We want a remote-controlled tracked lawn mower for road banks and dykes, where nobody should walk beside the knives. Our buyers are dealers who sell and hire to councils and contractors, about 400 machines a year. Their mechanics change knives and other wearing parts with hand tools. It's petrol-electric: a 452 cc vertical-shaft engine, 24 V electrics and 2 kW of travel drive. The engine is chosen: 27 N m at 3,600 rpm, shaft 25.4 by 80 mm, four M10 holes on a 254 mm circle, 260 mm tall above its base. The handset comes from our radio supplier.

It has to cut 800 mm wide, at any height from 20 to 100 mm, set from the handset. It should do 8 km/h on the level, climb 35-degree banks about 20 m long, and stay put there with the power off. Keep it within 1,350 mm long for the trailer, 1,300 wide for gates, 600 high for crash barriers, and 280 kg. Carry at least 6 litres of petrol, and keep it flowing on the slope. The front must take a 1,200 N shove from a post. Knife tips stay under the customary 96 m/s and stop within 3 seconds. The machine must be able to travel with its knives still, and a lost radio signal has to stop everything. It lives outdoors, in rain, dust and wet grass.

Dealers will pay around €9,000, so aim for €6,000 in materials and labour. We're a small welding shop with a laser, a press brake and lathes. There's about €5,000 for tooling, so no moulds or press tools, and only four people to weld and assemble.

**Design reasoning**

**What the bank asks**

1. **Climbing sets the drive.** At the 280 kg limit on 35 degrees, with a tenth of the ground load as rolling resistance, the pull is 280 × 9.81 × (0.574 + 0.082) = 1,800 N. The other cases are a 1,200 N shove anywhere on the front, and the deck's full weight on its lift.

**Fitting an 800 mm cut into the envelope**

2. **The deck hangs between the tracks.** A deck ahead of them would add its 875 mm to about 1,060 mm of track: 1,935 mm, against 1,350 allowed. Between them, an 820 mm deck, two 125 mm tracks and 45 mm of room each side make 1,160 mm. The price is a 180 mm uncut strip beyond each end of the cut.

3. **The engine rides on the deck.** On the frame, whose top is at 345 mm, it would reach 605 mm, and its belts would have to follow the lift. On the deck it tops out at 497 mm and every belt keeps its length. The lift must then carry about 93 kg (estimate).

**Cutting safely**

4. **Two staggered rotors.** One 800 mm rotor on the crankshaft runs at 0.4 × 377 = 151 m/s. Two of 410 mm run at 0.205 × 377 = 77 m/s. Their centres lie 390 mm apart across and 238 mm fore and aft, so the cuts overlap by 20 mm while the tip circles stay 47 mm apart. Each rotor has two swinging knives, which give way to stones.

5. **Belts and a clutch-brake.** Electric knives taking the engine's 27 × 377 = 10.2 kW would draw 424 A at 24 V. Belts fixed to the crankshaft would spin the knives whenever the engine ran, and it must run to charge. So a bought electromagnetic clutch-brake hangs under the crank pulley. It holds 110 N m against the engine's 30 N m peak; without current, springs apply 6 N m of braking. With an estimated 0.0295 kg m² turning, the stop takes 0.0295 × 377 / 6 = 1.9 s.

6. **One belt per rotor.** Half of 27 N m at 377 rad/s is 5.1 kW, against 7.5 kW per XPA belt. Another belt drives the 2.5 kW generator at 140/80 = 1.75 times engine speed. Spindles and generator slide in slots, and jack screws above the deck set the tension. Each spindle runs in two sealed 6205 bearings.

**Lifting 93 kg level**

7. **Four equal cranks on two cross shafts.** Cranks of 140 mm swing from 3 degrees above level to 47 below: 140 × (0.052 + 0.731) = 110 mm. Tie rods between upright levers carry the linkage past the point where the cranks lie in line. The weight gives 93 × 9.81 × 0.14 = 128 N m. With the deck up, the actuators' lever arm is 83 mm, so that is 1,540 N: too much for one 1,500 N actuator, but 770 N each for two. Their self-locking screws hold the deck without power. Limit switches know only the two ends of the stroke, and the height between them would be set by eye. So each actuator also has a potentiometer, and the handset calls for a height; 1 mm of stroke moves the deck by 110 / 76 = 1.4 mm on average, and by 140 / 83 = 1.7 mm at the top.

**Travel and steering**

8. **A gearmotor per track.** Ten teeth of 60 mm pitch give 600 mm a turn and a 95.5 mm pitch radius. The climb needs 900 N × 0.0955 = 86 N m per sprocket; the motors give 55 rated and 110 peak. At 280 rpm they reach 10 km/h. Turning on the spot, with 0.7 side friction at 235 kg, takes 0.7 × 2,305 × 873 / (4 × 1,035) = 340 N per track, or 32 N m, plus 11 for rolling. Spikes that grip at 1.0, a guess, make it 46 + 11 = 57 N m, above the rating but well inside the peak. Facing up a 35-degree bank, the same turn takes 46 × 0.82 = 38 N m on top of the climb's 86 × 235 / 280 = 72: 110 N m, the whole peak, so turns there must be wide. At peak torque and 350 N of slack tension, the track's two runs pull with at most 1,500 + 350 = 1,850 N, 32.5 mm beyond the reducer's nose. That puts 39 MPa of bending into its 25 mm shaft, beside 36 of torsion.

9. **A raised rear sprocket and four wheels a side.** The wheels run on sealed 6204 bearings between the walls of a folded beam. The front axle slides to tension the track. The rails are 60 × 30 × 2.5 mm tube. If two of the four legs take three times the 235 kg weight, each sees about 300 N m over the 87.5 mm offset. This bends the tube across its 30 mm side, to about 85 MPa with the direct load.

**Front, fuel and covers**

10. **A folded S355 bumper.** A 1,200 N push midway between bolts 864 mm apart gives 259 N m. The 66 × 27 × 3 mm channel has about 1,120 mm³ of section modulus, hence 231 MPa. S235 would be at its yield.

11. **A 637 × 93 × 120 mm tank space.** Filled to the neck, 6 mm under the roof, it holds 6.75 litres. An outlet at each end, with a pick-up that shuts when uncovered, keeps one side feeding across a slope.

12. **Folded steel covers.** A moulded hood would need a tool the budget doesn't hold. Hood and electrical box are 2 mm DC01.

**Power, stopping and leads**

13. **Everything fails to stopped.** Two 12 V batteries and the generator feed the motor controller through a contactor. The stop button or a lost signal opens it: the travel brakes close, the clutch drops out and the ignition is earthed. Lamp and lift leads follow the rails. Those to the deck hang in loops, and the fuel hose to the engine bends to no less than six diameters.

**Making 400 a year**

- Frame, deck, hood, box and tank: laser-cut sheet or sawn tube, folded where needed and welded. Bumper-plate, hood-post and box-bracket threads are tapped after welding, so that heat can't shift them.
- 3,200 wheels and 800 spindle housings: sand-cast iron, with draft and fillets, then turned. Simple patterns suit the volume.
- Shafts, hubs, pins and aluminium pulleys: turned, with keyways broached or milled.
- Knives: laser-cut, cranked soft, hardened, then ground.
- Rubber flap and lid gasket: cut on steel-rule dies.
- Bought: engine, clutch-brake, generator, gearmotors, actuators, tracks, belts, bearings, batteries, switchgear and radio.

**Assembly and service**

1. Weld and coat the frame, deck, tank, box and hood.
2. Fit wheels, tank, gearmotors and sprockets.
3. Build the deck on a bench: spindles, generator, engine, clutch, belts, guard, rotors, flaps.
4. Fit the lift shafts with shims, set the frame over the deck, hang it and connect the actuators.
5. Lever on the tracks; fit box, leads, hood and bumper.

For a belt change, the rotors and guard come off and the clutch is unplugged; the belt then passes over it.

**Check against the brief**

- Size: met, 1,212 × 1,162 × 538 mm over bolt heads and throttle lever.
- Mass: met on the 235 kg estimate; the first machine must be weighed.
- Engine, 24 V and 2 kW: met; two 1,000 W motors.
- Cut: 800 mm, met running straight. Drifting sideways by more than about 5 degrees can leave a strip between the rotors. Will your buyers accept that on banks, or should larger rotors overlap more, in a longer deck?
- Height: missed on banks. The handset calls for any height from 10 to 120 mm on hard ground, or from 4 to 114 where the tracks' spikes sink in. But there are no skids or float, so the lowest settings suit only hard, level ground. To cut 20 mm on a bank, the deck needs skids and a sprung lift that lets it ride up, yet keeps most of its 93 kg on the tracks for their grip; the room for that has to be worked out.
- Speed: 10 km/h, met on the level.
- Climb: torque met, above the motors' rating but inside their peak. Motor heat over 20 m, grip, turning and engine lubrication at 35 degrees are to be tested. Tipping isn't shown: the centre of gravity must be worked out, and lie further inside the tracks' ground contact, on every side, than 0.70 of its height.
- Holding: the brake gives 12 × 20 = 240 N m per sprocket; 280 kg asks 75. Met by the brakes, but the tracks must grip: 35 degrees takes tan 35° = 0.70, all the friction assumed for turning, so on wet grass it could slide onto the road. Each track therefore has 78 steel spikes, which stand 6 mm out of lugs 9 mm high. What they add isn't known yet, so the danger stands until a pull test on wet turf shows a margin; if it shows none, the machine needs a winch line. On bare metal the spikes hold the rubber off: at an assumed friction of 0.2 it slides from 11 degrees, so the trailer's ramps must be covered with timber or rubber.
- Tips: 77 m/s, met. Knife stop: 1.9 s estimated, to be timed.
- Travel with still knives, and stop on signal loss: clutch, brakes and relays are provided, but the control board's firmware, which must act on the handset and on a lost signal, isn't in the model yet. It has to be written, then tested with them.
- Shove: met, 231 MPa with the push in the middle, and about 170 at the bolts with it on a wing's tip.
- Fuel: 6.75 litres, met; flow on the slope to be tested.
- Hand-tool service: met for knives, each on one bolt and lock nut, and for belts, though a belt change means removing both rotors. Bearings and lift bushes are pressed in, so dealers without a press need wheels, spindle units, lift shafts and hangers as spares with these already fitted.
- Rain and dust: to be tested.
- Cost: not costed. Folded covers, simple castings and bought drives serve the aim. Before release, quotes and labour must be set against €6,000, patterns, dies and jigs against €5,000, and the hours for 400 machines against four people.

The clutch's sizes must be checked against the unit bought before the guard is released.

I have yet to put the skids and the sprung lift that lets the deck ride up into the model that follows. Both hold up its release, and so do the pull test, the tipping check, the firmware and the costing.

design.py (build123d, millimetres) builds the pieces and their assembly, and ends with product, the parts list, where each made piece names the folder of its shop programs. Its other words: bodies: what moves as one, the first standing still; joins: how the copies of a body hold; joints: a tree, each at 0 in the pose drawn; loops: pins that close a linkage; couples: gears, screws, belts and cables; cables: drawn only; order: each copy with the way it comes from, and how far; show: about six seconds of the product at work; yearly: how many are made in a year; spec: the ratings, loads, sizes and flows of such a product; drives: what moves each axis; tools: tool points with their payload. Part 1 of 4:

FILE: design.py
"""Remote-controlled tracked lawn mower: 452 cc petrol-electric, 800 mm cut.

x runs across, y rearward from the bumper's face, z up from the floor, on which the tracks' spikes stand. The deck is drawn fully raised.
"""
import math
from contextlib import contextmanager

from build123d import *


CUT = Mode.SUBTRACT
X, Y, Z = Vector(1, 0, 0), Vector(0, 1, 0), Vector(0, 0, 1)
SIDES = {1: "right", -1: "left"}
WIDTH, LENGTH = 1160, 1200
BEND_R = {1.5: 2, 2: 2, 3: 3, 4: 4}  # inside radius by sheet thickness
CLEAR = {3: 3.4, 4: 4.5, 5: 5.5, 6: 6.6, 8: 9, 10: 11, 12: 13}  # ISO 273 holes
PITCHES = {6: 1, 8: 1.25, 10: 1.5, 12: 1.75, 16: 2}
CLINCH = {5: (6.4, 8.7, 2), 6: (8.7, 11, 4)}  # self-clinching nuts: shank, body, height
PLATE, HEAVY = 6, 8  # plate thicknesses
EDGE_BREAK, BREAK_FROM_D = 0.3, 40  # blanks and tubes too long for the tumbler are brushed after cutting; holes for screws, glands and clinch nuts stay square


def polar(r, degrees):
    return r * math.cos(math.radians(degrees)), r * math.sin(math.radians(degrees))


def square(a, b=None):
    """Four holes about the origin."""
    return [(i * a, j * (b or a)) for i in (1, -1) for j in (1, -1)]


# Frame
TUBE_W, TUBE_H, TUBE_WALL, TUBE_R = 30, 60, 2.5, 5
FRAME_TOP, RAIL_X, RAIL_FRONT, RAIL_REAR = 345, 430, 39, 1045
RAIL_IN, RAIL_Z = RAIL_X - TUBE_W / 2, FRAME_TOP - TUBE_H / 2
FRONT_TUBE_Y, REAR_TUBE_Y = RAIL_FRONT + 1 + TUBE_H / 2, RAIL_REAR - TUBE_W / 2
VENT_D, RAIL_VENT, LEG_VENT, RAIL_CAP_T = 5, 60, 20, 3  # a vent lets the hot air out of a tube that is welded shut
LEG_YS, STUB_Z = (340, 850), 115
POST_W, POST_H, POST_HOLES = 40, 133, (20, 92, 119)
BRACKET_X, BRACKET_W, BRACKET_T, BRACKET_Z, BRACKET_H = 342, 40, 10, 238, 228
BOX_BOLT_ZS, TANK_BOLT_ZS = (255, 450), (375, 420)

# Bumper
BUMPER_T, BUMPER_H, BUMPER_D, BUMPER_Z = 3, 66, 27, 307
BUMPER_BEND_X, WING_ANGLE, WING_L = 453, 24, 136
BUMPER_BOLT_X, BUMPER_BOLT_GAP, BUMPER_PLATE_T = 432, 38, 12

# Tracks: rubber, 125 wide, 39 pitches of 60
TRACK_W, TRACK_PITCH, TRACK_LINKS = 125, 60, 39
TRACK_X = (WIDTH - TRACK_W) / 2
CARCASS, LUG_H, CORD = 12, 9, 5  # CORD: the pitch line, from the inner face
LUG = [(13, -3), (22, -6), (30, -5), (58, -17), (58, -8), (33, 6), (31, 21), (23, 21), (23, 7), (13, 3)]
SIPES, SIPE = (19, 27, 36, 44, 52), 1.5  # fine grooves across each lug's face: their places from the track's middle, their width and depth
SPIKE, SPIKE_AT = 6, (-4, 27)  # how far a steel spike stands out of each lug; its place along the track and from its middle
WHEEL_D, WHEEL_RIM, WHEEL_HUB_D, WHEEL_HUB_L = 136, 24, 60, 60
AXLE_Z = WHEEL_D / 2 + CARCASS + LUG_H + SPIKE
IDLER_Y, WHEEL_STEP = 165, 291
WHEEL_YS = [IDLER_Y + k * WHEEL_STEP for k in range(4)]
SPROCKET_Y, SPROCKET_Z, TEETH, SPROCKET_T = 945, 250, 10, 10
SPROCKET_ROOT = TEETH * TRACK_PITCH / math.tau - CORD
TOOTH_H, TOOTH_HALF, TOOTH_FLANK, TOOTH_PLAY = 11, 7, 12, 2  # half its tip; flanks this steep don't lift the track under its pull
SPROCKET_PILOT, SPROCKET_BOLTS = 45, [polar(37, 36 + 72 * k) for k in range(5)]
TRACK_WHEELS = [(WHEEL_YS[0], AXLE_Z, WHEEL_D / 2), (WHEEL_YS[-1], AXLE_Z, WHEEL_D / 2), (SPROCKET_Y, SPROCKET_Z, SPROCKET_ROOT)]
BEAM_T, BEAM_W, BEAM_TOP, BEAM_DEPTH, BEAM_NOSE = 4, 72, 45, 80, 85
BEAM_IN = BEAM_W - 2 * BEAM_T
TAKE_UP, SLACKEN, TENSION_LUG_Y, EYE_WASHER, EYE_W, EYE_BOLT_L = 12, 25, IDLER_Y + 75, 6, 14, 120  # the idler's travel forward and back
B6204, B6205 = (20, 47, 14), (25, 52, 15)  # ISO 15 bearings: bore, outside, width
WHEEL_SPAN = 18  # between a wheel's bearings; it leaves 5 of iron beyond the circlip's groove
AXLE_PLAY = 0.3  # on each side, for a wheel to go in between the folded and coated walls; its bolts then draw them onto the spacers
AXLE_END, AXLE_COLLAR, AXLE_TAP = BEAM_IN / 2 - AXLE_PLAY - 0.5, 25, 23
CLIP_47, CLIP_52 = (49.5, 1.85), (55, 2.15)  # DIN 472 grooves: diameter, width
AXLE_SPACER = (BEAM_IN - WHEEL_SPAN) / 2 - B6204[2] - AXLE_PLAY

# Gearmotors: an offset spur box, 20:1
GEAR_SPAN, GEAR_LEAN, GEAR_R, GEAR_W, NOSE_D, NOSE_L = 156, 25, 62, 62, 60, 78
GEAR_X = RAIL_IN - HEAVY
GEAR_BOLTS = [(i * 38, along) for i in (1, -1) for along in (-30, 150)]
GEAR_UP = Vector(0, *polar(1, 90 + GEAR_LEAN))
MOTOR_L, BRAKE_L, MOTOR_D = 95, 63, 116
BRAKE_GLAND = (28, 72)  # along the motor and out from its axis
OUTPUT_D, HUB_L, HUB_FLANGE, HUB_FLANGE_D = 25, 38, 10, 90
HUB_X = GEAR_X + NOSE_L + 2
HUB_SEAT = TRACK_X - SPROCKET_T / 2 - HUB_X

# Lift
SHAFT_YS, SHAFT_Z, SHAFT_D, SHAFT_WALL = (200, 750), 303, 25, 5
LEVER_L, LEVER_LEAN, LEVER_X = 90, 25, 387  # the levers swing through twice their lean, for 110 of cutting height
CRANK_L, CRANK_RISE, CRANK_XS = 140, 3, (352, 300)
LEVER_TIP, CRANK_TIP = polar(LEVER_L, 90 + LEVER_LEAN), polar(CRANK_L, CRANK_RISE)
PIN_D, BUSH_D, BUSH_L, BUSH_FLANGE, PIN_HEAD, PIN_HOLE = 12, 16, 20, 2.5, 6, 8.5
SLEEVE_D, SLEEVE_L, PIVOT_HEAD_D, PIVOT_HEAD = 26, TUBE_W + 4, 20, 7  # sleeve and pin end flush with the rail, 10 from the track
SHIMS, END_PLAY = 3, 0.5  # packs of 0 to 6 take up what frame, shafts and deck are out after welding
SLEEVE_X = RAIL_IN + TUBE_W - SLEEVE_L
SHAFT_HALF = SLEEVE_X - END_PLAY - SHIMS - BUSH_FLANGE
EYE_ROOM, HANGER_ROOM, THIN_NUT, EYE_D = 28, PLATE + 1, 6, 12.2  # under the pins' heads; ISO 4035 M12; the actuator's eyes
ACTUATOR_X = LEVER_X + HEAVY + THIN_NUT + EYE_ROOM / 2
ANCHOR_Y, ANCHOR_Z = 452, 395
ROD_EYE = Vector(0, SHAFT_YS[0] + LEVER_TIP[0], SHAFT_Z + LEVER_TIP[1])
ACTUATOR_OUT = Vector(0, ANCHOR_Y, ANCHOR_Z) - ROD_EYE
STROKE = ACTUATOR_OUT.length - (ACTUATOR_OUT + Y * 2 * LEVER_TIP[0]).length
BALL_D, BALL_W, ROD_END_L, ROD_END_TAP, ROD_END_IN = 22.2, 16, 50, 22, 16  # ISO 12240-4 rod end, M12
TIE_D, TIE_L, TIE_THREAD = 12, SHAFT_YS[1] - SHAFT_YS[0] - 2 * (ROD_END_L - ROD_END_IN), 40
HANGER_W, HANGER_HOLES = 32, (14, 36)  # holes above the deck

# Deck
DECK_T, DECK_TOP, DECK_HALF, DECK_SKIRT = 3, 232, 410, 116
DECK_FRONT, DECK_SLOPE, SLOPE_L, LIP_H = 113, 20, 45, 32
DECK_CORNER_Y, DECK_REAR, DECK_REAR_HALF = 740, 940, 305
DECK_UNDER, BASE_Z = DECK_TOP - DECK_T, DECK_TOP + PLATE
FLAPS, FLAP_PITCH, FLAP_W, FLAP_T, FLAP_ROD_D = 10, 81, 79.5, 2, 8
FLAP_Y, FLAP_Z, FLAP_CURL_R = 75, 198, FLAP_ROD_D / 2 + 0.3
FLAP_H = FLAP_Z - DECK_TOP + DECK_SKIRT  # down to the skirts' edge, below the knives
FLAP_ROD_HOLE, FLAP_NOTCH, ROD_LUG_R = FLAP_ROD_D + 0.5, (2.5, 12), 8  # a lug carries the rod between each two pairs of flaps
REAR_FLAP_T, REAR_BOLT_Z, REAR_BOLT_XS = 4, 203, [130 * k for k in range(-2, 3)]
ENGINE_Y, ENGINE_BOLTS = 540, square(90)  # four M10 on a circle of 254
SWATH, ROTOR_X, ROTOR_STAGGER = 800, 195, 119  # two rotors keep the tips under 96 m/s
ROTOR_R = SWATH / 2 - ROTOR_X
ROTORS = {s: (s * ROTOR_X, s * ROTOR_STAGGER) for s in SIDES}
GENERATOR_OFF, GENERATOR_BOLTS, GENERATOR_D, GENERATOR_EAR, GENERATOR_SHAFT = 300, square(54), 126, 16, 17
HOUSING_BOLTS, HOUSING_FLANGE_D, HOUSING_FLANGE, HOUSING_D, HOUSING_H = square(37, 34), 120, 16, 66, 86
# A jack screw pushes each spindle and the generator along its slots. The spindles slide fore and aft, which keeps the knives 7 from the skirts and their cuts
# overlapping; their travel gives each belt 14 less between centres to go on, and 15 more to be tensioned
ROTOR_TRAVEL, GENERATOR_TRAVEL, JACK_H = (-30, 27), (-15, 18), 14
SEATS = {s: Pos(*ROTORS[s]) * Rot(0, 0, 90 * s) for s in SIDES} | {0: Pos(0, GENERATOR_OFF) * Rot(0, 0, 90)}  # about the crankshaft, x outward along the slots; 0 is the generator's
SLIDES = {s: (HOUSING_BOLTS, HOUSING_FLANGE_D, ROTOR_TRAVEL, 80) for s in SIDES} | {0: (GENERATOR_BOLTS, GENERATOR_D, GENERATOR_TRAVEL, 60)}  # bolts, foot, travel, jack screw
JACK_LUG_X = {k: travel[0] - foot / 2 - 7 - HEAVY for k, (_, foot, travel, _) in SLIDES.items()}
SPINDLE_SPACER, BEARING_LIFT = 36, 7
BELT_W, BELT_H, GROOVE_DEPTH, OVER_DATUM = 12.7, 9, 14, 5.5  # ISO 4183 groove for XPA belts
GROOVE, SMALL_GROOVE, SMALL_PULLEY = (12.9, 38), (12.7, 34), 118  # ISO 4183 width at the rim and angle; the small groove serves up to that datum diameter
ROTOR_PULLEY, CHARGE_PULLEY, GENERATOR_PULLEY, PULLEY_HUB_D = 125, 140, 80, 44  # datum diameters; a rotor's belt is good for 7.5 kW
BELT_ZS, CHARGE_Z, RIM_HALF = {1: 181, -1: 196}, 213, 9
CRANK_D, CRANK_OUT, SHOULDER_Z, CRANK_PULLEY_Z, CRANK_BOLT_L = 25.4, 80, 228, 207, 44.45
# A clutch-brake hangs under the crank pulley and carries both rotor belts: without current its springs stop the knives, while engine and generator run on
CLUTCH_D, CLUTCH_HUB_D, CLUTCH_Z, CLUTCH_HUB_Z, CLUTCH_PLATE, CLUTCH_RIM_HALF = 124, 40, 138, 143, 3, 8
ARMATURE_Z, ARMATURE_T, AIR_GAP = 162, 5, 0.4
CLUTCH_SEAT = Rot(0, 0, math.degrees(math.atan2(ROTOR_STAGGER, ROTOR_X)))  # about the crankshaft, x toward the right rotor: its brake shoes and torque arm lie clear of the knives
CLUTCH_SOCKET, CLUTCH_SOCKET_L, GROMMET_AT, GROMMET_HOLE = (-42, 76), 15, (-135, 40), 16  # the lead's plug passes the grommet's hole
PEG_R, PEG_ANGLE, PEG_D, PEG_L, PEG_HOLE = 82, 62, 12, 13, 8  # the peg lies loosely in a slot of the torque arm
PAN_HALF, PAN_YS, PAN_Z, PAN_HOLE = 66, (-78, 93), 133, 30  # the clutch's pan, inside its walls; it hangs 9 above the knives
PULLEY_Z = (BELT_ZS[1] + BELT_ZS[-1]) / 2
PULLEY_HALF = BASE_Z + BEARING_LIFT - SPINDLE_SPACER - PULLEY_Z
CARRIER_Z, CARRIER_W, CARRIER_PILOT, KNIFE_R, KNIFE_BOLT_HOLE, KNIFE_BOLT_SINK = 141, 64, 40, 100, 10.2, 11.5
KNIFE_T, KNIFE_W, KNIFE_CRANK, KNIFE_BEVEL, KNIFE_PIVOT_D, KNIFE_PLAY, CUT_HEIGHT = 4, 44, 30, 30, 18, 0.2, 120
SPINDLE_HEAD_Z, SPINDLE_END_Z = BASE_Z + BEARING_LIFT + 2 * B6205[2] + SPINDLE_SPACER, CARRIER_Z + 2
SPINDLE_KEY_Z, SPINDLE_KEY_L = 176, 56
CLIP_X, CLIP_Y, CLIP_D, CLIP_FOOT, TIE_YS = -155, 800, 18, 22, (400, 600)  # hold the engine's leads to the deck and the side leads to the rails
GUARD_T, GUARD_Z, GUARD_WALL = 2, 164, 60  # its walls end 1 under the deck
GUARD = [(70, 368), (214, 244), (316, 76), (-215, -244), (-305, -94), (-70, 368)]  # about the crankshaft
GUARD_POSTS = [(-112, 60), (85, 225), (115, -33), (-20, -115)]
SHIELD_D, SHIELD_Z = 124, GUARD_Z - 2 - GUARD_T  # a disc on each rotor covers the guard's slot
EXHAUST_AT, EXHAUST_BOLTS, EXHAUST_FLANGE_T = Vector(-200, -296, 24), [(s * 26, 0) for s in SIDES], 4  # the muffler's outlet, from the crankshaft's foot
PIPE_D, PIPE_WALL, PIPE_RUNS, PIPE_DIP, PIPE_R = 25, 1.5, (108, 64), 12, 60  # it blows out under the bumper, ahead of the deck
KEYS = {25: (8, 7, 4, 3.3), 17: (5, 5, 3, 2.3), 25.4: (6.35, 6.35, 3.6, 3)}  # DIN 6885 and 1/4 inch: width, height, depth in shaft and hub

# Hood
HOOD_T, HOOD_TOP, HOOD_FRONT, HOOD_REAR = 2, 483, 40, 1050
PANEL_HALF, PANEL_RETURN = 268, 56
WING_HALF, WING_YS, WING_SKIRT = 433, (180, 540), 28
WAIST_HALF, WAIST_YS = 380, (632, 790)
EAR_HALF, EAR_Y, EAR_SKIRT = 428, 871, 56
WINDOW = [(253, 272, 75), (253, 745, 90), (200, 876, 45)]
HOOD_BAR, HOOD_BAR_WALL, HOOD_BAR_R, HOOD_BAR_HALF, HOOD_BAR_YS = 25, 1.5, 3, 423, (202, 932)
POSTS = [(PANEL_HALF, 72), (WING_HALF, 510), (EAR_HALF, 1000)]  # the hood's outer face and y at each post
LAMP_D, LAMP_X, LAMP_Y = 58, 313, 84

# Tank: 7.1 litres
TANK_T, TANK_HALF, TANK_D, TANK_H = 1.5, 320, 96, 123
FILLER_X, FILLER_Y, FILLER_HOLE, NECK_D, NECK_BORE, NECK_H, NECK_RELIEF = 191, 1008, 66, 40, 32, 22, (6, 10)
NECK_FOOT, BLEED_Z, BLEED_D = -TANK_T - 6, -TANK_T - 2, 2  # the tank is full at the neck's foot, with 5% of room above it, which breathes through the bleed hole
OUTLET_XS, OUTLET_Y, OUTLET_D, OUTLET_H, OUTLET_PILOT = (290, -290), 990, 24, 12, 21  # an outlet at each end: one of them is wet on any slope
OUTLET_THREAD, OUTLET_SEAL = (14, 1.5), (14.2, 18, 1.5)  # M14 x 1.5, DIN 7603 A
PICK_UP_Z, VALVE_Z = FRAME_TOP - OUTLET_H - OUTLET_SEAL[2], FRAME_TOP + TANK_H + OUTLET_SEAL[2]
TAP_X, TAP_Y, TAP_TAB = 80, 930, 15  # on a tab of the tank's floor, in reach through the hood's window

BOX_T, BOX_HALF, BOX_FRONT, BOX_FLOOR, BOX_LIP = 2, 424, RAIL_REAR + BRACKET_T, 220, 243  # the lip is low, so that a driver passes over it
BOX_REAR, WALL_Y, LID_BEND_Y = LENGTH - BOX_T, BOX_FRONT + BOX_T, 1096
KNOB_XS, KNOB_Y = (-406, 0, 406), 1076
GASKET_T, GASKET_W, BOX_TOP = 3, 32, HOOD_TOP - 2  # squeezed by a third when the lid lies on the box's sloping ends
LID_SCREW_XS, LID_SCREW_Z, LID_FLANGE = (-300, 300), 233, 14  # its flanges shed the rain, and the front one hooks over the box
LID_SLOPE = (LENGTH - LID_BEND_Y - BOX_T - BEND_R[BOX_T]) * math.sqrt(2)
LID_UNITS = {"Coaxial socket": (-356, 52, 12), "Stop button": (-187, 72, 22), "Key switch": (-90, 95, 22), "Voltmeter": (110, 45, 29), "Charge socket": (200, 45, 22)}  # x, down the slope, hole
LID_DEPTHS = {"Coaxial socket": 14, "Stop button": 42, "Key switch": 36, "Voltmeter": 24, "Charge socket": 22}
AERIAL_D, AERIAL_L = 20, 25
COAX_FLANGE, COAX_THREAD, COAX_L = 3, (6.35, 25.4 / 36), 6  # RP-SMA, 1/4-36 UNS
WALL_UNITS = {"Drive controller": (-298, 367, square(82, 40)), "Contactor": (-163, 330, [(0, 36), (0, -36)]), "Terminal block": (-88, 315, [(38, 0), (-38, 0)]),
              "Breaker": (-16, 334, [(0, 47), (0, -47)]), "Fuse box": (-88, 362, [(31, 0), (-31, 0)]), "Receiver": (-265, 442, [(30, 0), (-30, 0)])}  # x, z, screws
FOOT = 4  # under each unit's screws
CONTROLLER_STUDS, CONTROLLER_SOCKETS = [19 * k - 66.5 for k in range(8)], {-1: -67, 1: 67}  # plus, minus, and three phases for each motor; the motors' sensors and brakes
BOARD_X, BOARD_Z, BOARD_W, BOARD_H, BOARD_T, BOARD_HOLES, STANDOFF = -75, 430, 150, 80, 1.6, square(70, 35), 8
GLANDS = {"left lamp": (-305, 12), "left lift": (-268, 16), "left motor": (-222, 25), "starter": (-176, 16), "engine": (-148, 16),
          "clutch": (-134, 12), "earth": (-120, 16), "generator": (-92, 16), "right motor": (-56, 25), "right lamp": (-22, 12), "right lift": (4, 16)}  # x, metric thread
GLAND_Z, GLAND_BORES = 265, {12: 5.5, 16: 8.5, 25: 18.5}
GLAND_ZS = dict.fromkeys(GLANDS, GLAND_Z) | {"clutch": 238}
BOARD_PLUGS = {"supply": (-56, -33), "right lift": (-32, -33), "left lift": (-12, -33), "lamps": (14, -33), "clutch": (31, -33), "engine": (46, -33),
               "stop": (-52, 34), "contactor": (-36, 34), "fan": (-20, 34), "service": (14, 34), "drive": (34, 34), "receiver": (54, 34)}
FAN_Y, FAN_Z, FAN_HOLES = 1128, 300, square(35.75)  # 80 mm fan, holes 71.5
BATTERY, BATTERY_XS, BATTERY_Y, BATTERY_PLAY = (181, 77, 170), (120, 304), 1108, 2  # 12 V 20 Ah blocks, 3 apart, with play all round
BATTERY_ROD_XS = (18, 406)
BATTERY_X, BATTERY_Z = sum(BATTERY_XS) / 2, BOX_FLOOR + 2 * BOX_T
THROTTLE_W, THROTTLE_PIVOT_Z = 36, 478


# ---------------------------------------------------------------- features

def frame(at, z=Z, x=None):
    return Location(Plane(Vector(at), x_dir=x, z_dir=z))


def outline(points):
    """A closed outline; a third number rounds that corner."""
    corners, ends = [Vector(p[0], p[1]) for p in points], []
    for k, p in enumerate(corners):
        r = points[k][2] if len(points[k]) > 2 else 0
        a, b = (corners[k - 1] - p).normalized(), (corners[(k + 1) % len(corners)] - p).normalized()
        half = math.acos(max(-1, min(1, a.dot(b)))) / 2
        ends.append((p + a * r / math.tan(half), p + (a + b).normalized() * (r / math.sin(half) - r), p + b * r / math.tan(half)) if r else (p, None, p))
    edges = []
    for (start, middle, end), after in zip(ends, ends[1:] + ends[:1]):
        if middle is not None:
            edges.append(Edge.make_three_point_arc(start, middle, end))
        if (after[0] - end).length > 1e-6:
            edges.append(Edge.make_line(end, after[0]))
    face = Face(Wire(edges))
    return face if face.normal_at().Z > 0 else -face


def mirrored(half):
    """The right half of an outline, completed by its left."""
    return list(half) + [(-p[0], *p[1:]) for p in reversed(half)]


def wraps(circles):
    """The angles at which a band meets and leaves each circle (x, y, r), taken anticlockwise."""
    leave = [math.degrees(math.atan2(b[1] - a[1], b[0] - a[0]) - math.acos((a[2] - b[2]) / math.dist(a[:2], b[:2]))) for a, b in zip(circles, circles[1:] + circles[:1])]
    return [(leave[k - 1], leave[k - 1] + (leave[k] - leave[k - 1]) % 360) for k in range(len(circles))]


def band(circles, offset=0):
    """The face that a taut band round the circles encloses."""
    arcs = [[Vector(x, y) + Vector(*polar(r + offset, a)) for a in (meet, (meet + leave) / 2, leave)] for (x, y, r), (meet, leave) in zip(circles, wraps(circles))]
    return Face(Wire([e for arc, after in zip(arcs, arcs[1:] + arcs[:1]) for e in (Edge.make_three_point_arc(*arc), Edge.make_line(arc[2], after[0]))]))


def slab(face, t, plane=Plane.XY, mode=Mode.ADD):
    extrude(plane * face, amount=t, dir=plane.z_dir, mode=mode)


def block(xs, ys, zs, r=0, mode=Mode.ADD):
    """A block between two values on each axis, with its upright edges rounded."""
    slab(outline([(xs[0], ys[0], r), (xs[1], ys[0], r), (xs[1], ys[1], r), (xs[0], ys[1], r)]), zs[1] - zs[0], Plane.XY.offset(zs[0]), mode)


def boss(points, d, length, way=Z, mode=Mode.ADD):
    """A cylinder from each point."""
    with Locations(*[frame(p, way) for p in points]):
        Cylinder(d / 2, length, align=(Align.CENTER, Align.CENTER, Align.MIN), mode=mode)


def holes(points, d, depth, way=Z):
    boss(points, d, depth, way, CUT)


def slots(points, d, travel, t, plane=Plane.XY, angle=90):
    with BuildSketch(plane) as sketch:
        with Locations(*points):
            SlotCenterToCenter(travel, d, rotation=angle)
    extrude(sketch.sketch, amount=t, mode=CUT)


def hexagon(flats, height, z=0, mode=Mode.ADD):
    slab(outline([polar(flats / math.sqrt(3), 60 * k) for k in range(6)]), height, Plane.XY.offset(z), mode)


def turned(profile, mode=Mode.ADD):
    """Revolves a profile of (diameter, z) about Z."""
    revolve(Plane.XZ * outline([(p[0] / 2, *p[1:]) for p in profile]), Axis.Z, mode=mode)


def bend(plane, a, b, angle, t, r=None):
    """Bends the sheet along a to b, on that line's left; a positive angle goes up. Gives the plane beyond, with its origin in the middle of the edge."""
    r = r or BEND_R[t]
    a, b = (plane.from_local_coords((*p[:2], 0)) for p in (a, b))
    edge, up = Plane((a + b) / 2, x_dir=b - a, z_dir=plane.z_dir), plane.z_dir
    axis = Axis(edge.origin + up * (t + r if angle > 0 else -r), edge.x_dir * math.copysign(1, angle))
    revolve(Face(Wire.make_polygon([a, b, b + up * t, a + up * t])), axis, abs(angle))
    spin = Axis((0, 0, 0), axis.direction)
    return Plane(axis.position + (edge.origin - axis.position).rotate(spin, abs(angle)), x_dir=edge.x_dir, z_dir=up.rotate(spin, abs(angle)))


def flange(plane, a, b, angle, t, height, r=0):
    """A bend and a plain flange with rounded corners."""
    half, beyond = math.dist(a[:2], b[:2]) / 2, bend(plane, a, b, angle, t)
    slab(outline(mirrored([(half, 0), (half, height, r)])), t, beyond)
    return beyond


def break_edges(sheet, t, size):
    """Chamfers the cut edges on both sides of a sheet or a tube's wall; with no size they stay as cut."""
    if not size:
        return
    beside, wedges = {}, []
    for face in sheet.faces():
        for edge in face.edges():
            beside.setdefault(edge, []).append(face)
    for edge, faces in beside.items():
        start, straight = edge @ 0, edge.geom_type == GeomType.LINE
        if len(faces) < 2 or (straight and edge.length < t + 0.01) or (edge.is_closed and 2 * edge.radius < BREAK_FROM_D):
            continue
        a, b = (face.normal_at(start) * size for face in faces)
        if abs(a.get_angle(b) - 90) < 1:
            section = Face(Wire.make_polygon([start + b - a * 2, start + a - b * 2, start + a + b]))
            wedges.append(Solid.extrude(section, edge @ 1 - start) if straight else
                          Solid.revolve(section, math.degrees(edge.length / edge.radius), Axis(edge.arc_center, (start - edge.arc_center).cross(edge % 0))))
    add(wedges, mode=CUT)


def tube_section(w, h, wall, r):
    with BuildSketch() as sketch:
        RectangleRounded(w, h, r)
        RectangleRounded(w - 2 * wall, h - 2 * wall, r - wall, mode=CUT)
    return sketch.sketch


def tap_drill(d, z, way):
    """What the drill leaves beyond a blind thread that ends at z."""
    core, run = round(d - PITCHES[d], 1), 2 * PITCHES[d] + 0.2 * d
    turned([(0, z), (core, z), (core, z + way * (run - core / 2 * math.tan(math.radians(20)))), (0, z + way * run)], CUT)


def hub_keyway(d, z0, z1):
    w, _, _, deep = KEYS[d]
    block((0, d / 2 + deep), (-w / 2, w / 2), (z0, z1), mode=CUT)


def key_shape(d, z, length, mode):
    """A parallel key as it lies in a shaft on Z, or its seat."""
    w, h, deep, _ = KEYS[d]
    slab(outline(mirrored([(w / 2, z - length / 2, w / 2), (w / 2, z + length / 2, w / 2)])), h, Plane.YZ.offset(d / 2 - deep), mode)


def groove_flank(datum):
    """Half a belt groove's width at the rim, and the slope of its flank."""
    width, angle = GROOVE if datum > SMALL_PULLEY else SMALL_GROOVE
    return width / 2, math.tan(math.radians(angle / 2))


def groove(datum, z):
    """A belt groove's corners, as (diameter, z)."""
    top, slope = groove_flank(datum)
    d, floor = datum + OVER_DATUM, top - GROOVE_DEPTH * slope
    return [(d, z - top), (d - 2 * GROOVE_DEPTH, z - floor), (d - 2 * GROOVE_DEPTH, z + floor), (d, z + top)]


# ---------------------------------------------------------------- frame

def make_rail():
    """Along Z from its front end; local y is down."""
    with BuildPart() as part:
        extrude(tube_section(TUBE_W, TUBE_H, TUBE_WALL, TUBE_R), amount=RAIL_REAR - RAIL_FRONT)
        holes([(-TUBE_W / 2, RAIL_Z - SHAFT_Z, y - RAIL_FRONT) for y in SHAFT_YS], SLEEVE_D, TUBE_W, X)
        holes([(0, TUBE_H / 2, RAIL_VENT)], VENT_D, TUBE_R, -Y)
    return part.part


def cross_tube(w):
    with BuildPart() as part:
        extrude(tube_section(w, TUBE_H, TUBE_WALL, TUBE_R), amount=RAIL_IN, both=True)
        holes([(0, -TUBE_H / 2, 0)], VENT_D, TUBE_R, Y)
        break_edges(part.part, TUBE_WALL, EDGE_BREAK)
    return part.part


def make_front_tube():
    return cross_tube(TUBE_H)


def make_rear_tube():
    return cross_tube(TUBE_W)


LEG_L, STUB_L = FRAME_TOP - TUBE_H - STUB_Z, TRACK_X - BEAM_W / 2 - RAIL_X


def mitred_tube(length):
    with BuildPart() as part:
        extrude(Plane.XY.offset(-TUBE_W) * tube_section(TUBE_W, TUBE_H, TUBE_WALL, TUBE_R), amount=length + TUBE_W)
        split(bisect_by=Plane((0, 0, 0), z_dir=Z - X))
        holes([(-TUBE_W / 2, 0, LEG_VENT)], VENT_D, TUBE_R, X)
    return part.part


def make_leg():
    return mitred_tube(LEG_L)


def make_leg_stub():
    return mitred_tube(STUB_L)


def make_track_beam(edge_break=EDGE_BREAK):
    """A channel, open below; the origin is the front axle."""
    half, span = BEAM_W / 2 - BEAM_T - BEND_R[BEAM_T], WHEEL_YS[-1] - IDLER_Y
    web, wall = Plane.XY.offset(BEAM_TOP - BEAM_T), BEAM_DEPTH - BEAM_T - BEND_R[BEAM_T]
    with BuildPart() as part:
        slab(outline(mirrored([(half, BEAM_NOSE), (half, span - BEAM_NOSE)])), BEAM_T, web)
        for y in WHEEL_YS[1:-1]:
            block((-16, 16), (y - IDLER_Y - 62, y - IDLER_Y + 62), (0, BEAM_TOP), 6, CUT)
        for s in SIDES:
            beyond = bend(web, *[(s * half, span - BEAM_NOSE), (s * half, BEAM_NOSE)][::s], -90, BEAM_T)
            slab(outline(mirrored([(span / 2 - BEAM_NOSE, 0), (span / 2 - BEAM_NOSE, 6, 3), (span / 2 + 32, 6, 32), (span / 2 + 32, wall, 32)])), BEAM_T, beyond)
        holes([(-BEAM_W / 2, y - IDLER_Y, 0) for y in WHEEL_YS[1:]], CLEAR[12], BEAM_W, X)
        slots([((SLACKEN - TAKE_UP) / 2, 0)], CLEAR[12], SLACKEN + TAKE_UP, BEAM_W, Plane.YZ.offset(-BEAM_W / 2), 0)
        break_edges(part.part, BEAM_T, edge_break)
    return part.part


def make_tension_lug():
    reach = EYE_WASHER + EYE_W / 2
    with BuildPart() as part:
        slab(outline([(-reach, -16), (reach, -16, 8), (reach, 16, 8), (-reach, 16)]), HEAVY)
        holes([(0, 0, 0)], CLEAR[12], HEAVY)
    return part.part


def make_motor_plate():
    """The origin is the sprocket's axis."""
    with BuildPart() as part:
        slab(outline([(-123, -65, 10), (30, -65, 20), (66, -25, 20), (66, 100, 20), (-5, 178, 20), (-123, 135, 20)]), HEAVY)
        holes([(0, 0, 0)], NOSE_D + 0.5, HEAVY)
        holes([Vector(*p).rotate(Axis.Z, GEAR_LEAN) for p in GEAR_BOLTS], CLEAR[10], HEAVY)
    return part.part


BUMPER_PLATE_HOLES = [(0, j * BUMPER_BOLT_GAP / 2, 0) for j in (1, -1)]


def make_bumper_plate():
    """Closes the rail's front end; the origin lies between the bumper's bolts."""
    off, top = RAIL_X - BUMPER_BOLT_X, FRAME_TOP - BUMPER_Z
    with BuildPart() as part:
        block((off - TUBE_W / 2, off + TUBE_W / 2), (-top, top), (0, BUMPER_PLATE_T), TUBE_R)
        holes(BUMPER_PLATE_HOLES, 10, BUMPER_PLATE_T)
    return part.part


def make_rail_cap():
    with BuildPart() as part:
        block((-TUBE_W / 2, TUBE_W / 2), (-TUBE_H / 2, TUBE_H / 2), (0, RAIL_CAP_T), TUBE_R)
    return part.part


def make_hood_post():
    with BuildPart() as part:
        slab(outline(mirrored([(POST_W / 2, 0), (POST_W / 2, POST_H, 6)])), HEAVY)
        holes([(0, h, 0) for h in POST_HOLES], 8, HEAVY)
    return part.part


BRACKET_HOLES = [(0, z - BRACKET_Z, 0) for z in BOX_BOLT_ZS + TANK_BOLT_ZS]


def make_box_bracket():
    with BuildPart() as part:
        block((-BRACKET_W / 2, BRACKET_W / 2), (0, BRACKET_H), (0, BRACKET_T), 6)
        holes(BRACKET_HOLES, 8, BRACKET_T)
    return part.part


def make_actuator_lug():
    """The origin is the pin's axis."""
    foot = FRAME_TOP - ANCHOR_Z
    with BuildPart() as part:
        slab(outline([(-16, foot), (32, foot), (14, 15, 12), (-16, 15, 12)]), HEAVY)
        holes([(0, 0, 0)], EYE_D, HEAVY)
    return part.part


def make_pivot_sleeve():
    d, seat, sunk = SLEEVE_D - 0.1, SLEEVE_L - PIVOT_HEAD, PIVOT_HEAD_D + 0.5
    with BuildPart() as part:
        turned([(16, 0), (d - 1, 0), (d, 0.5), (d, SLEEVE_L - 1), (d - 2, SLEEVE_L), (sunk, SLEEVE_L), (sunk, seat), (16, seat)])
    return part.part


def make_bumper(edge_break=EDGE_BREAK):
    """A channel with notched flanges and swept wings; its face lies on XY."""
    edge = BUMPER_T + BEND_R[BUMPER_T]
    half, depth = BUMPER_H / 2 - edge, BUMPER_D - edge
    mitre, relief = depth * math.tan(math.radians(WING_ANGLE / 2)), 1
    with BuildPart() as part:
        block((-BUMPER_BEND_X, BUMPER_BEND_X), (-half, half), (0, BUMPER_T))
        for j in (1, -1):
            end = BUMPER_BEND_X - relief
            beyond = bend(Plane.XY, *[(-end, j * half), (end, j * half)][::j], 90, BUMPER_T)
            slab(outline(mirrored([(end, 0), (end - mitre, depth)])), BUMPER_T, beyond)
        for s in SIDES:
            wing = flange(Plane.XY, *[(s * BUMPER_BEND_X, half), (s * BUMPER_BEND_X, -half)][::s], WING_ANGLE, BUMPER_T, WING_L)
            for j in (1, -1):
                beyond, end = bend(wing, *[(j * half, WING_L), (j * half, relief)][::j], 90, BUMPER_T), (WING_L - relief) / 2
                slab(outline([(j * end, 0), (j * (end - mitre), depth), (-j * end, depth, depth - 1), (-j * end, 0)]), BUMPER_T, beyond)
        holes([(x, y, 0) for x, y in square(BUMPER_BOLT_X, BUMPER_BOLT_GAP / 2)], CLEAR[10], BUMPER_T)
        break_edges(part.part, BUMPER_T, edge_break)
    return part.part


def make_bumper_gusset():
    """The origin is on the face, at the start of the wing's bend."""
    # bridges the notch in a flange from inside
    near, far, back, on = BUMPER_T + BEND_R[BUMPER_T], BUMPER_D - 1, BUMPER_BOLT_X + 5 - BUMPER_BEND_X, 36
    along, across = Vector(*polar(1, WING_ANGLE)), Vector(*polar(1, WING_ANGLE + 90))
    knee, far_knee = Vector(0, near), Vector(-(far - near) * math.tan(math.radians(WING_ANGLE / 2)), far)
    with BuildPart() as part:
        slab(outline([(back, near), *[(p.X, p.Y) for p in (knee, knee + along * on, knee + along * on + across * (far - near), far_knee)], (back, far)]), BUMPER_T)
    return part.part


BUMPER_SPACER = (16, 2.5, BUMPER_D - BUMPER_T)  # tube, wall, length


def make_bumper_spacer():
    d, wall, length = BUMPER_SPACER
    with BuildPart() as part:
        boss([(0, 0, 0)], d, length)
        holes([(0, 0, 0)], d - 2 * wall, length)
    return part.part


# ---------------------------------------------------------------- running gear

WHEEL_CLIP_Z = WHEEL_SPAN / 2 + B6204[2] + 0.2
WHEEL_CAST = [(WHEEL_HUB_D + 2, 4, 4), (WHEEL_D - 22, 4, 4), (WHEEL_D - 20, WHEEL_RIM / 2, 2)]  # from the hub over the web to the rim


def make_track_wheel():
    """Cast with draft and fillets; tread, hub faces and bore are turned."""
    hub, rim, seat = WHEEL_HUB_L / 2, WHEEL_RIM / 2, B6204[1] - 0.02
    half = [(WHEEL_HUB_D, hub), *WHEEL_CAST, (WHEEL_D, rim)]
    with BuildPart() as part:
        turned([(40, -hub), (40, -WHEEL_CLIP_Z + 0.2), (seat, -WHEEL_CLIP_Z + 0.2), (seat, hub - 0.5), (seat + 1, hub), *half, *[(p[0], -p[1], *p[2:]) for p in reversed(half)]])
        holes([(0, 0, WHEEL_CLIP_Z)], *CLIP_47)
    return part.part


def make_wheel_axle():
    seat, collar, floor = B6204[0] - 0.01, WHEEL_SPAN / 2, AXLE_END - AXLE_TAP
    half = [(0, floor), (12, floor), (12, AXLE_END), (seat - 1, AXLE_END), (seat, AXLE_END - 0.5), (seat, collar), (AXLE_COLLAR, collar)]
    with BuildPart() as part:
        turned(half + [(d, -z) for d, z in reversed(half)])
        for s in SIDES:
            tap_drill(12, s * floor, -s)
    return part.part


def spacer(bore, d, length):
    with BuildPart() as part:
        turned([(bore + 0.6, 0), (d, 0), (d, length), (bore + 0.6, length), (bore, length - 0.3), (bore, 0.3)])
    return part.part


def make_axle_spacer():
    return spacer(B6204[0] + 0.2, 28, AXLE_SPACER)


def tooth(low, high, play=0, r=0):
    """A sprocket tooth between two heights over the track's inner face, or the pocket that it enters."""
    foot, top = (TOOTH_HALF + play + (TOOTH_H - h) * math.tan(math.radians(TOOTH_FLANK)) for h in (low, high))
    return outline([(low, -foot), (high, -top, r), (high, top, r), (low, foot)])


def make_sprocket():
    with BuildPart() as part:
        with BuildSketch():
            Circle(SPROCKET_ROOT - 0.05)
            with PolarLocations(SPROCKET_ROOT, TEETH):
                add(tooth(-5, TOOTH_H, r=4))
            with PolarLocations(0, 5):
                SlotArc(Edge.make_three_point_arc(*[polar(62, a) for a in (-17, 0, 17)]), 24, mode=CUT)
        extrude(amount=SPROCKET_T)
        holes([(0, 0, 0)], SPROCKET_PILOT + 0.3, SPROCKET_T)
        holes(SPROCKET_BOLTS, CLEAR[8], SPROCKET_T)
    return part.part


def keyed_bore(d, z0, z1):
    """A bore with its lead-ins, as the end of a profile that runs from the bottom round to the top."""
    return [(d + 1, z1), (d, z1 - 0.5), (d, z0 + 0.5), (d + 1, z0)]


def make_sprocket_hub():
    back = HUB_SEAT - HUB_FLANGE
    with BuildPart() as part:
        turned([(SPROCKET_PILOT, 0), (SPROCKET_PILOT, back), (HUB_FLANGE_D, back), (HUB_FLANGE_D, HUB_SEAT), (SPROCKET_PILOT, HUB_SEAT), (SPROCKET_PILOT, HUB_L - 1), (SPROCKET_PILOT - 2, HUB_L), *keyed_bore(OUTPUT_D, 0, HUB_L)])
        holes([(*p, back) for p in SPROCKET_BOLTS], 8, HUB_FLANGE)
        hub_keyway(OUTPUT_D, 0, HUB_L)
    return part.part


def track_links():
    """A place at each half pitch of the track's inner face, x outward; the first is the pocket over a sprocket tooth."""
    runs, turns = [], wraps(TRACK_WHEELS)
    for k in (2, 0, 1):
        (y, z, r), (meet, leave), after = TRACK_WHEELS[k], turns[k], TRACK_WHEELS[(k + 1) % 3]
        runs.append((math.radians(leave - meet) * (r + CORD), y, z, r, meet, leave - meet))
        runs.append((math.sqrt(math.dist((y, z), after[:2]) ** 2 - (r - after[2]) ** 2), y, z, r, leave, 0))
    total, places = sum(run[0] for run in runs), []
    for n in range(2 * TRACK_LINKS):
        way = (n * total / TRACK_LINKS / 2 + math.radians(GEAR_LEAN - turns[2][0]) * (SPROCKET_ROOT + CORD)) % total
        for length, y, z, r, angle, turn in runs:
            if way < length:
                places.append(Pos(y, z) * Rot(0, 0, angle + turn * way / length) * Pos(r, 0 if turn else way))
                break
            way -= length
    return places


def make_track():
    """Paired, siped Y lugs with a steel spike in each, a middle band with a marked square over each pocket, and two rows of guide horns."""
    places, across = track_links(), Plane.XY.offset(-TRACK_W / 2)
    with BuildPart() as link:
        for s in SIDES:
            extrude(Plane((CARCASS + LUG_H, 0, 0), x_dir=Z, z_dir=X) * outline([(s * a, b) for a, b in LUG]), amount=LUG_H + 7, dir=-X, taper=-10)
            slab(outline([(3, -14), (3, 14), (-16, 5, 3), (-16, -5, 3)]), 11, Plane.XY.offset(s * 19.5 - 5.5))
        with Locations(*[(CARCASS + LUG_H, 0, s * a) for s in SIDES for a in SIPES]):
            Box(2 * SIPE, TRACK_PITCH, SIPE, mode=CUT)
        with Locations(*[frame((CARCASS, SPIKE_AT[0], s * SPIKE_AT[1]), X) for s in SIDES]):
            Cone(5, 1.5, LUG_H + SPIKE, align=(Align.CENTER, Align.CENTER, Align.MIN))
    with BuildPart() as pocket:
        slab(tooth(-3, CARCASS, TOOTH_PLAY), 16, Plane.XY.offset(-8))
        block((CARCASS + 1.5, CARCASS + 6), (-11, 11), (-10, 10), mode=Mode.ADD)
        for angle in (40, -40):
            with Locations(Pos(CARCASS + 2, 0) * Rot(angle, 0, 0)):
                Box(2.4, 20, 1.5)
    with BuildPart() as part:
        slab(band(TRACK_WHEELS, CARCASS), TRACK_W, across)
        slab(band(TRACK_WHEELS, CARCASS + 3), 28, Plane.XY.offset(-14))
        slab(band(TRACK_WHEELS), TRACK_W, across, CUT)
        with Locations(*places[::2]):
            add(pocket.part, mode=CUT)
        with Locations(*places[1::2]):
            add(link.part, clean=False)
    return part.part


def make_gear_case():
    """The origin is the output's axis on the flange face; the motor lies toward +y."""
    with BuildPart() as part:
        slab(band([(0, 0, GEAR_R), (0, GEAR_SPAN, GEAR_R)]), GEAR_W, Plane.XY.offset(-GEAR_W))
        fillet(part.faces().sort_by(Axis.Z)[0].edges(), 3)
        turned([(0, 0), (NOSE_D, 0), (NOSE_D, 12), (NOSE_D - 4, NOSE_L), (0, NOSE_L)])
        holes([(0, 0, -40)], 30.1, NOSE_L + 40)
        holes(GEAR_BOLTS, 10, 20, -Z)
    return part.part


def make_drive_motor():
    with BuildPart() as part:
        with BuildSketch():
            Circle(MOTOR_D / 2 - 6)
            with PolarLocations(MOTOR_D / 2 - 4, 32):
                Rectangle(8, 4)
        extrude(amount=MOTOR_L)
    return part.part


def make_brake_cover():
    """Four screws hold it, each at the foot of a flute."""
    screws = [polar(MOTOR_D / 2 - 2, 20 + 90 * k) for k in range(4)]
    with BuildPart() as part:
        turned([(0, 0), (MOTOR_D, 0), (MOTOR_D, BRAKE_L - 14), (MOTOR_D - 4, BRAKE_L - 12), (MOTOR_D - 4, BRAKE_L, 6), (0, BRAKE_L)])
        boss(screws, 10, 16)
        holes([(*p, 16) for p in screws], 10, BRAKE_L)
        boss([(*p, 16) for p in screws], 8, 5)
        holes([(*p, 18) for p in screws], 4, 3)
        boss([(0, 0, BRAKE_GLAND[0])], 24, BRAKE_GLAND[1], Y)
    return part.part


def make_output_shaft():
    end = NOSE_L + HUB_L
    with BuildPart() as part:
        turned([(0, -39.8), (30, -39.8), (30, NOSE_L + 2), (OUTPUT_D - 0.02, NOSE_L + 2), (OUTPUT_D - 0.02, end), (12, end), (12, end - 26), (0, end - 26)])
        key_shape(OUTPUT_D, NOSE_L + 1 + HUB_L / 2, 32, CUT)
    return part.part


def make_eye_bolt():
    with BuildPart() as part:
        boss([(0, 0, -EYE_W / 2)], 25, EYE_W)
        boss([(0, 0, 0)], 12, EYE_BOLT_L, X)
        holes([(0, 0, -EYE_W / 2)], 12.2, EYE_W)
    return part.part


# ---------------------------------------------------------------- lift

def make_lift_tube():
    with BuildPart() as part:
        boss([(0, 0, -SHAFT_HALF)], SHAFT_D, 2 * SHAFT_HALF)
        holes([(0, 0, -SHAFT_HALF)], SHAFT_D - 2 * SHAFT_WALL, 2 * SHAFT_HALF)
        for s in SIDES:
            holes([(0, 0, s * SHAFT_HALF)], BUSH_D - 0.02, BUSH_L + 4, Z * -s)
    return part.part

def arm(length, hole):
    with BuildPart() as part:
        slab(band([(0, 0, 20), (length, 0, 15)]), HEAVY)
        holes([(0, 0, 0)], SHAFT_D + 0.3, HEAVY)
        holes([(length, 0, 0)], hole, HEAVY)
    return part.part


def make_lift_lever():
    return arm(LEVER_L, EYE_D)


def make_lift_crank():
    return arm(CRANK_L, PIN_HOLE)


HANGER_EYE = SHAFT_Z + CRANK_TIP[1] - DECK_TOP


def make_hanger():
    """The origin lies on the deck's top."""
    with BuildPart() as part:
        slab(outline(mirrored([(HANGER_W / 2, 2, 3), (HANGER_W / 2, HANGER_EYE + HANGER_W / 2, HANGER_W / 2)])), PLATE)
        holes([(0, h, 0) for h in HANGER_HOLES], CLEAR[8], PLATE)
        holes([(0, HANGER_EYE, 0)], BUSH_D - 0.02, PLATE)
    return part.part


def make_deck_lug():
    with BuildPart() as part:
        slab(outline(mirrored([(28, 0), (14, HANGER_HOLES[1] + 14, 6)])), PLATE)
        holes([(0, h, 0) for h in HANGER_HOLES], CLEAR[8], PLATE)
    return part.part


PIN_FLATS, PIN_CORE, PIN_RELIEF, HANGER_THREAD = 17, 6.4, 2.5, 20
EYE_PINS, EYE_PIN_FLATS, EYE_PIN_PLAIN = {"Lever pin": 76, "Anchor pin": 60}, 19, EYE_ROOM - 2  # lengths under the head
PIVOT_SOCKET, PIVOT_CORE, PIVOT_RELIEF, PIVOT_THREAD, PIVOT_L = (8, 6, 9), 13.4, 4, 26, 51  # the socket's flats, its depth and its drill's


def eye_pin(name):
    """Plain in the actuator's eye and M12 beyond: a thin nut and a lock nut clamp it to its plate, and leave the eye free."""
    with BuildPart() as part:
        hexagon(EYE_PIN_FLATS, PIN_HEAD)
        turned([(0, 0), (PIN_D, 0), (PIN_D, 1 - EYE_PINS[name]), (PIN_D - 2, -EYE_PINS[name]), (0, -EYE_PINS[name])])
    return part.part


def make_lever_pin():
    return eye_pin("Lever pin")


def make_anchor_pin():
    return eye_pin("Anchor pin")


def make_hanger_pin():
    d, neck, end = PIN_D - 0.06, -HANGER_ROOM - PIN_RELIEF, -HANGER_ROOM - HANGER_THREAD
    with BuildPart() as part:
        hexagon(PIN_FLATS, PIN_HEAD)
        turned([(0, 0), (d, 0), (d, -HANGER_ROOM), (PIN_CORE, -HANGER_ROOM), (PIN_CORE, neck), (8, neck), (8, end + 0.8), (PIN_CORE, end), (0, end)])
    return part.part


def make_pivot_pin():
    """Screws through the rail's sleeve, and its head sinks into it; its plain end is the lift shaft's journal."""
    d, (flats, deep, drilled) = PIN_D - 0.06, PIVOT_SOCKET
    tip = PIVOT_HEAD - drilled
    with BuildPart() as part:
        turned([(0, tip), (flats, tip + flats / 2 * math.tan(math.radians(20))), (flats, PIVOT_HEAD), (PIVOT_HEAD_D, PIVOT_HEAD), (PIVOT_HEAD_D, 0), (PIVOT_CORE, 0), (PIVOT_CORE, -PIVOT_RELIEF),
                (16, -PIVOT_RELIEF), (16, 1.3 - PIVOT_THREAD), (PIVOT_CORE, -PIVOT_THREAD), (d, -PIVOT_THREAD), (d, 1 - PIVOT_L), (d - 2, -PIVOT_L), (0, -PIVOT_L)])
        hexagon(flats + 0.1, deep, PIVOT_HEAD - deep, CUT)
    return part.part


def threaded_rod(d, length):
    half = [(0, length / 2), (0.8 * d, length / 2), (d, length / 2 - 0.1 * d)]
    with BuildPart() as part:
        turned(half + [(d, -z) for d, z in reversed(half)])
    return part.part


def make_tie_rod():
    return threaded_rod(TIE_D, TIE_L)


def make_rod_end():
    with BuildPart() as part:
        boss([(0, 0, -6)], 32, 12)
        boss([(12, 0, 0)], 11.8, 12, X)
        boss([(22, 0, 0)], 17.5, ROD_END_L - 22, X)
        boss([(ROD_END_L, 0, 0)], 22, 6.5, -X)
        Sphere(BALL_D / 2 + 0.06, mode=CUT)
        holes([(ROD_END_L, 0, 0)], TIE_D, ROD_END_TAP, -X)
    return part.part


def make_rod_end_ball():
    with BuildPart() as part:
        Sphere(BALL_D / 2)
        block((-BALL_D, BALL_D), (-BALL_D, BALL_D), (-BALL_W / 2, BALL_W / 2), mode=Mode.INTERSECT)
        holes([(0, 0, -BALL_W / 2)], PIN_D + 0.05, BALL_W)
    return part.part


def make_actuator():
    """The origin is the rear eye, on Z; the rod runs out toward -x and the motor lies toward +y."""
    front = 92 - ACTUATOR_OUT.length
    with BuildPart() as part:
        slab(outline(mirrored([(19, -19, 8), (19, 19, 8)])), -45 - front - 8, Plane.YZ.offset(front + 8))
        boss([(front, 0, 0)], 34, 8, X)
        slab(outline([(-20, -20, 8), (60, -20, 19), (60, 20, 19), (-20, 20, 8)]), 28, Plane.YZ.offset(-45))
        boss([(-45, 40, 0)], 38, 85, -X)
        boss([(-17, 38, 0)], 14, 14, X)  # its sealed plug
        slab(band([(0, 0, 12), (-16, 0, 11)]), EYE_ROOM - 1, Plane.XY.offset(0.5 - EYE_ROOM / 2))
        holes([(0, 0, -EYE_ROOM / 2)], EYE_D, EYE_ROOM)
        holes([(front, 0, 0)], 26.1, -47 - front, X)
    return part.part


def make_actuator_rod():
    with BuildPart() as part:
        boss([(-17, 0, 0)], 26, 17 + 150, X)
        chamfer(part.edges().filter_by(GeomType.CIRCLE), 1.5)
        holes([(0, 0, -EYE_ROOM / 2)], EYE_D, EYE_ROOM)
    return part.part


# ---------------------------------------------------------------- deck and cutter

def seat_slots(seat, points, d, travel, t, z=0):
    slots(points, d, travel[1] - travel[0], t, Plane(seat * Pos(sum(travel) / 2, 0, z)), 0)


def seat_holes(t, z):
    """The holes for the engine, and the slots for spindles and generator, about the crankshaft."""
    holes([(0, 0, z)], 60, t)
    holes([(*p, z) for p in ENGINE_BOLTS], CLEAR[10], t)
    for k, (bolts, _, travel, _) in SLIDES.items():
        seat_slots(SEATS[k], [(0, 0)], 36, travel, t, z)
        seat_slots(SEATS[k], bolts, CLEAR[8], travel, t, z)


def make_deck_shell(edge_break=EDGE_BREAK):
    """The origin is the crankshaft's axis on the deck's top."""
    # the seams between its skirts are welded shut, and drawn open
    edge, top = DECK_T + BEND_R[DECK_T], Plane.XY.offset(-DECK_T)
    side, rear = DECK_HALF - edge, DECK_REAR - edge - ENGINE_Y
    front, corner, skirt = DECK_FRONT - ENGINE_Y, DECK_CORNER_Y - ENGINE_Y, DECK_SKIRT - edge
    slant = [Vector(side, corner), Vector(DECK_REAR_HALF, rear)]
    way = (slant[1] - slant[0]).normalized()
    with BuildPart() as part:
        slab(outline(mirrored([(side, front), (side, corner), (DECK_REAR_HALF, rear)])), DECK_T, top)
        slope = flange(top, (side - 1, front), (1 - side, front), -DECK_SLOPE, DECK_T, SLOPE_L)
        flange(slope, (1 - side, SLOPE_L), (side - 1, SLOPE_L), DECK_SLOPE - 90, DECK_T, LIP_H, 2)
        flange(top, (1 - DECK_REAR_HALF, rear), (DECK_REAR_HALF - 1, rear), -90, DECK_T, 36, 2)
        for s in SIDES:
            beyond, half = bend(top, *[(s * side, corner - 1), (s * side, front + 1)][::s], -90, DECK_T), (corner - front) / 2 - 1
            cheek = [(-half, 0), (half, 0), (half, 4, 1.5), (half + 28, 4, 4), (half + 49, 12, 4), (half + 49, skirt, 8), (-half, skirt, 2)]
            slab(outline([(s * p[0], *p[1:]) for p in cheek]), DECK_T, beyond)
            flange(top, *[(s * p.X, p.Y) for p in (slant[1] - way, slant[0] + way)][::s], -90, DECK_T, skirt, 2)
        seat_holes(DECK_T, -DECK_T)
        holes([(CLIP_X - CLIP_FOOT, CLIP_Y - ENGINE_Y, 0)], CLEAR[6], DECK_T, -Z)
        holes([GROMMET_AT], GROMMET_HOLE, DECK_T, -Z)
        holes([(-DECK_HALF, FLAP_Y - ENGINE_Y, FLAP_Z - DECK_TOP)], FLAP_ROD_HOLE, 2 * DECK_HALF, X)
        holes([(x, DECK_REAR - ENGINE_Y, REAR_BOLT_Z - DECK_TOP) for x in REAR_BOLT_XS], CLEAR[6], DECK_T, -Y)
        break_edges(part.part, DECK_T, edge_break)
    return part.part


def make_engine_plate():
    rim, seat, arm, rear = HOUSING_FLANGE_D / 2 + 2, 112, GENERATOR_D / 2 + 8, GENERATOR_OFF + 86
    near, far, out = ROTOR_STAGGER + JACK_LUG_X[1] - 8, ROTOR_STAGGER + ROTOR_TRAVEL[1] + rim, ROTOR_X + rim
    with BuildPart() as part:
        slab(outline([(*p, 20) for p in ((seat, -seat), (seat, near), (out, near), (out, far), (arm, far), (arm, rear), (-arm, rear),
                                         (-arm, seat), (-seat, seat), (-seat, -near), (-out, -near), (-out, -far), (-130, -far), (-40, -seat))]), PLATE)
        seat_holes(PLATE, 0)
    return part.part


def make_jack_lug():
    """The origin is in the middle of its foot."""
    with BuildPart() as part:
        slab(outline(mirrored([(20, 0), (20, 2 * JACK_H, 8)])), HEAVY)
        holes([(0, JACK_H, 0)], CLEAR[8], HEAVY)
    return part.part


def make_rod_lug():
    """Fits into the deck's nose, between its lip and its slope. The origin is the flap rod's axis."""
    r, slope = BEND_R[DECK_T], math.radians(DECK_SLOPE)
    nose = Vector(DECK_FRONT - FLAP_Y, DECK_UNDER - r - FLAP_Z) - Vector(*polar(SLOPE_L, DECK_SLOPE))  # the axis of the lip's bend
    front, rear = nose.X - r, ROD_LUG_R
    low, high = (nose.Y + r / math.cos(slope) + (y - nose.X) * math.tan(slope) for y in (front, rear))
    with BuildPart() as part:
        slab(outline([(front, -ROD_LUG_R, 2), (rear, -ROD_LUG_R, ROD_LUG_R), (rear, high), (front, low, r + 1)]), DECK_T)
        holes([(0, 0, 0)], FLAP_ROD_HOLE, DECK_T)
    return part.part


GUARD_POST_D, GUARD_POST_TAP, GUARD_POST_L = 14, 14, DECK_UNDER - GUARD_Z - GUARD_T


def make_guard_post():
    with BuildPart() as part:
        boss([(0, 0, 0)], GUARD_POST_D, GUARD_POST_L)
        holes([(0, 0, 0)], 8, GUARD_POST_TAP)
        tap_drill(8, GUARD_POST_TAP, 1)
    return part.part


def pan_corners(inset=0):
    x, front, rear = PAN_HALF - inset, PAN_YS[0] + inset, PAN_YS[1] - inset
    return [(-x, front), (-x, rear), (x, rear), (x, front)]


def make_belt_guard():
    """A pan that keeps the grass off the belts; it is open toward the deck's rear wall, where it is hosed out."""
    with BuildPart() as part:
        slab(outline(GUARD), GUARD_T)
        for a, b in zip(GUARD, GUARD[1:]):
            way = (Vector(b) - Vector(a)).normalized()
            flange(Plane.XY, tuple(Vector(a) + way), tuple(Vector(b) - way), 90, GUARD_T, GUARD_WALL, 2)
        slab(CLUTCH_SEAT * outline([(*p, BEND_R[GUARD_T]) for p in pan_corners()]), GUARD_T, mode=CUT)
        for s in SIDES:
            seat_slots(SEATS[s], [(0, 0)], CARRIER_PILOT + 6, (-6, ROTOR_TRAVEL[1]), GUARD_T)  # only as long as a running belt needs
        holes(GUARD_POSTS, CLEAR[8], GUARD_T)
    return part.part


def make_clutch_pan():
    """Shuts the guard under the clutch; it drains at its corners, and round the crank bolt."""
    corners, wall = pan_corners(BEND_R[GUARD_T]), GUARD_Z - PAN_Z - GUARD_T - BEND_R[GUARD_T]
    with BuildPart() as part:
        slab(outline(corners), GUARD_T)
        for a, b in zip(corners, corners[1:] + corners[:1]):
            way = (Vector(b) - Vector(a)).normalized()
            flange(Plane.XY, tuple(Vector(a) + way), tuple(Vector(b) - way), 90, GUARD_T, wall)
        holes([(0, 0, 0)], PAN_HOLE, GUARD_T)
        holes([polar(PEG_R, PEG_ANGLE)], PEG_HOLE, GUARD_T)
    return part.part


def make_torque_peg():
    """Takes the brake's torque. The origin is its shoulder, on the pan's floor."""
    pilot = PEG_HOLE - 0.2
    with BuildPart() as part:
        turned([(0, -GUARD_T), (pilot - 1, -GUARD_T), (pilot, 0.5 - GUARD_T), (pilot, 0), (PEG_D, 0), (PEG_D, PEG_L - 2), (PEG_D - 4, PEG_L), (0, PEG_L)])
    return part.part


def make_front_flap():
    """Hangs by its curl on the rod, which lies on X; the notches pass the rod's lugs."""
    face, curl, notch = Plane((0, -FLAP_CURL_R - FLAP_T, 0), x_dir=-X, z_dir=Y), FLAP_W / 2 - FLAP_NOTCH[0], FLAP_NOTCH[1]
    with BuildPart() as part:
        slab(outline(mirrored([(curl, 0), (curl, -notch, 1), (FLAP_W / 2, -notch, 1), (FLAP_W / 2, -FLAP_H, 3)])), FLAP_T, face)
        bend(face, (-curl, 0), (curl, 0), 270, FLAP_T, FLAP_CURL_R)
    return part.part


FLAP_ROD_L, FLAP_ROD_THREAD = 2 * DECK_HALF + 28, 18


def make_flap_rod():
    return threaded_rod(FLAP_ROD_D, FLAP_ROD_L)


def rear_strip(half, below, t, edge_break=0):
    with BuildPart() as part:
        block((-half, half), (-below, 12), (0, t), 3)
        holes([(x, 0, 0) for x in REAR_BOLT_XS], CLEAR[6], t)
        break_edges(part.part, t, edge_break)
    return part.part
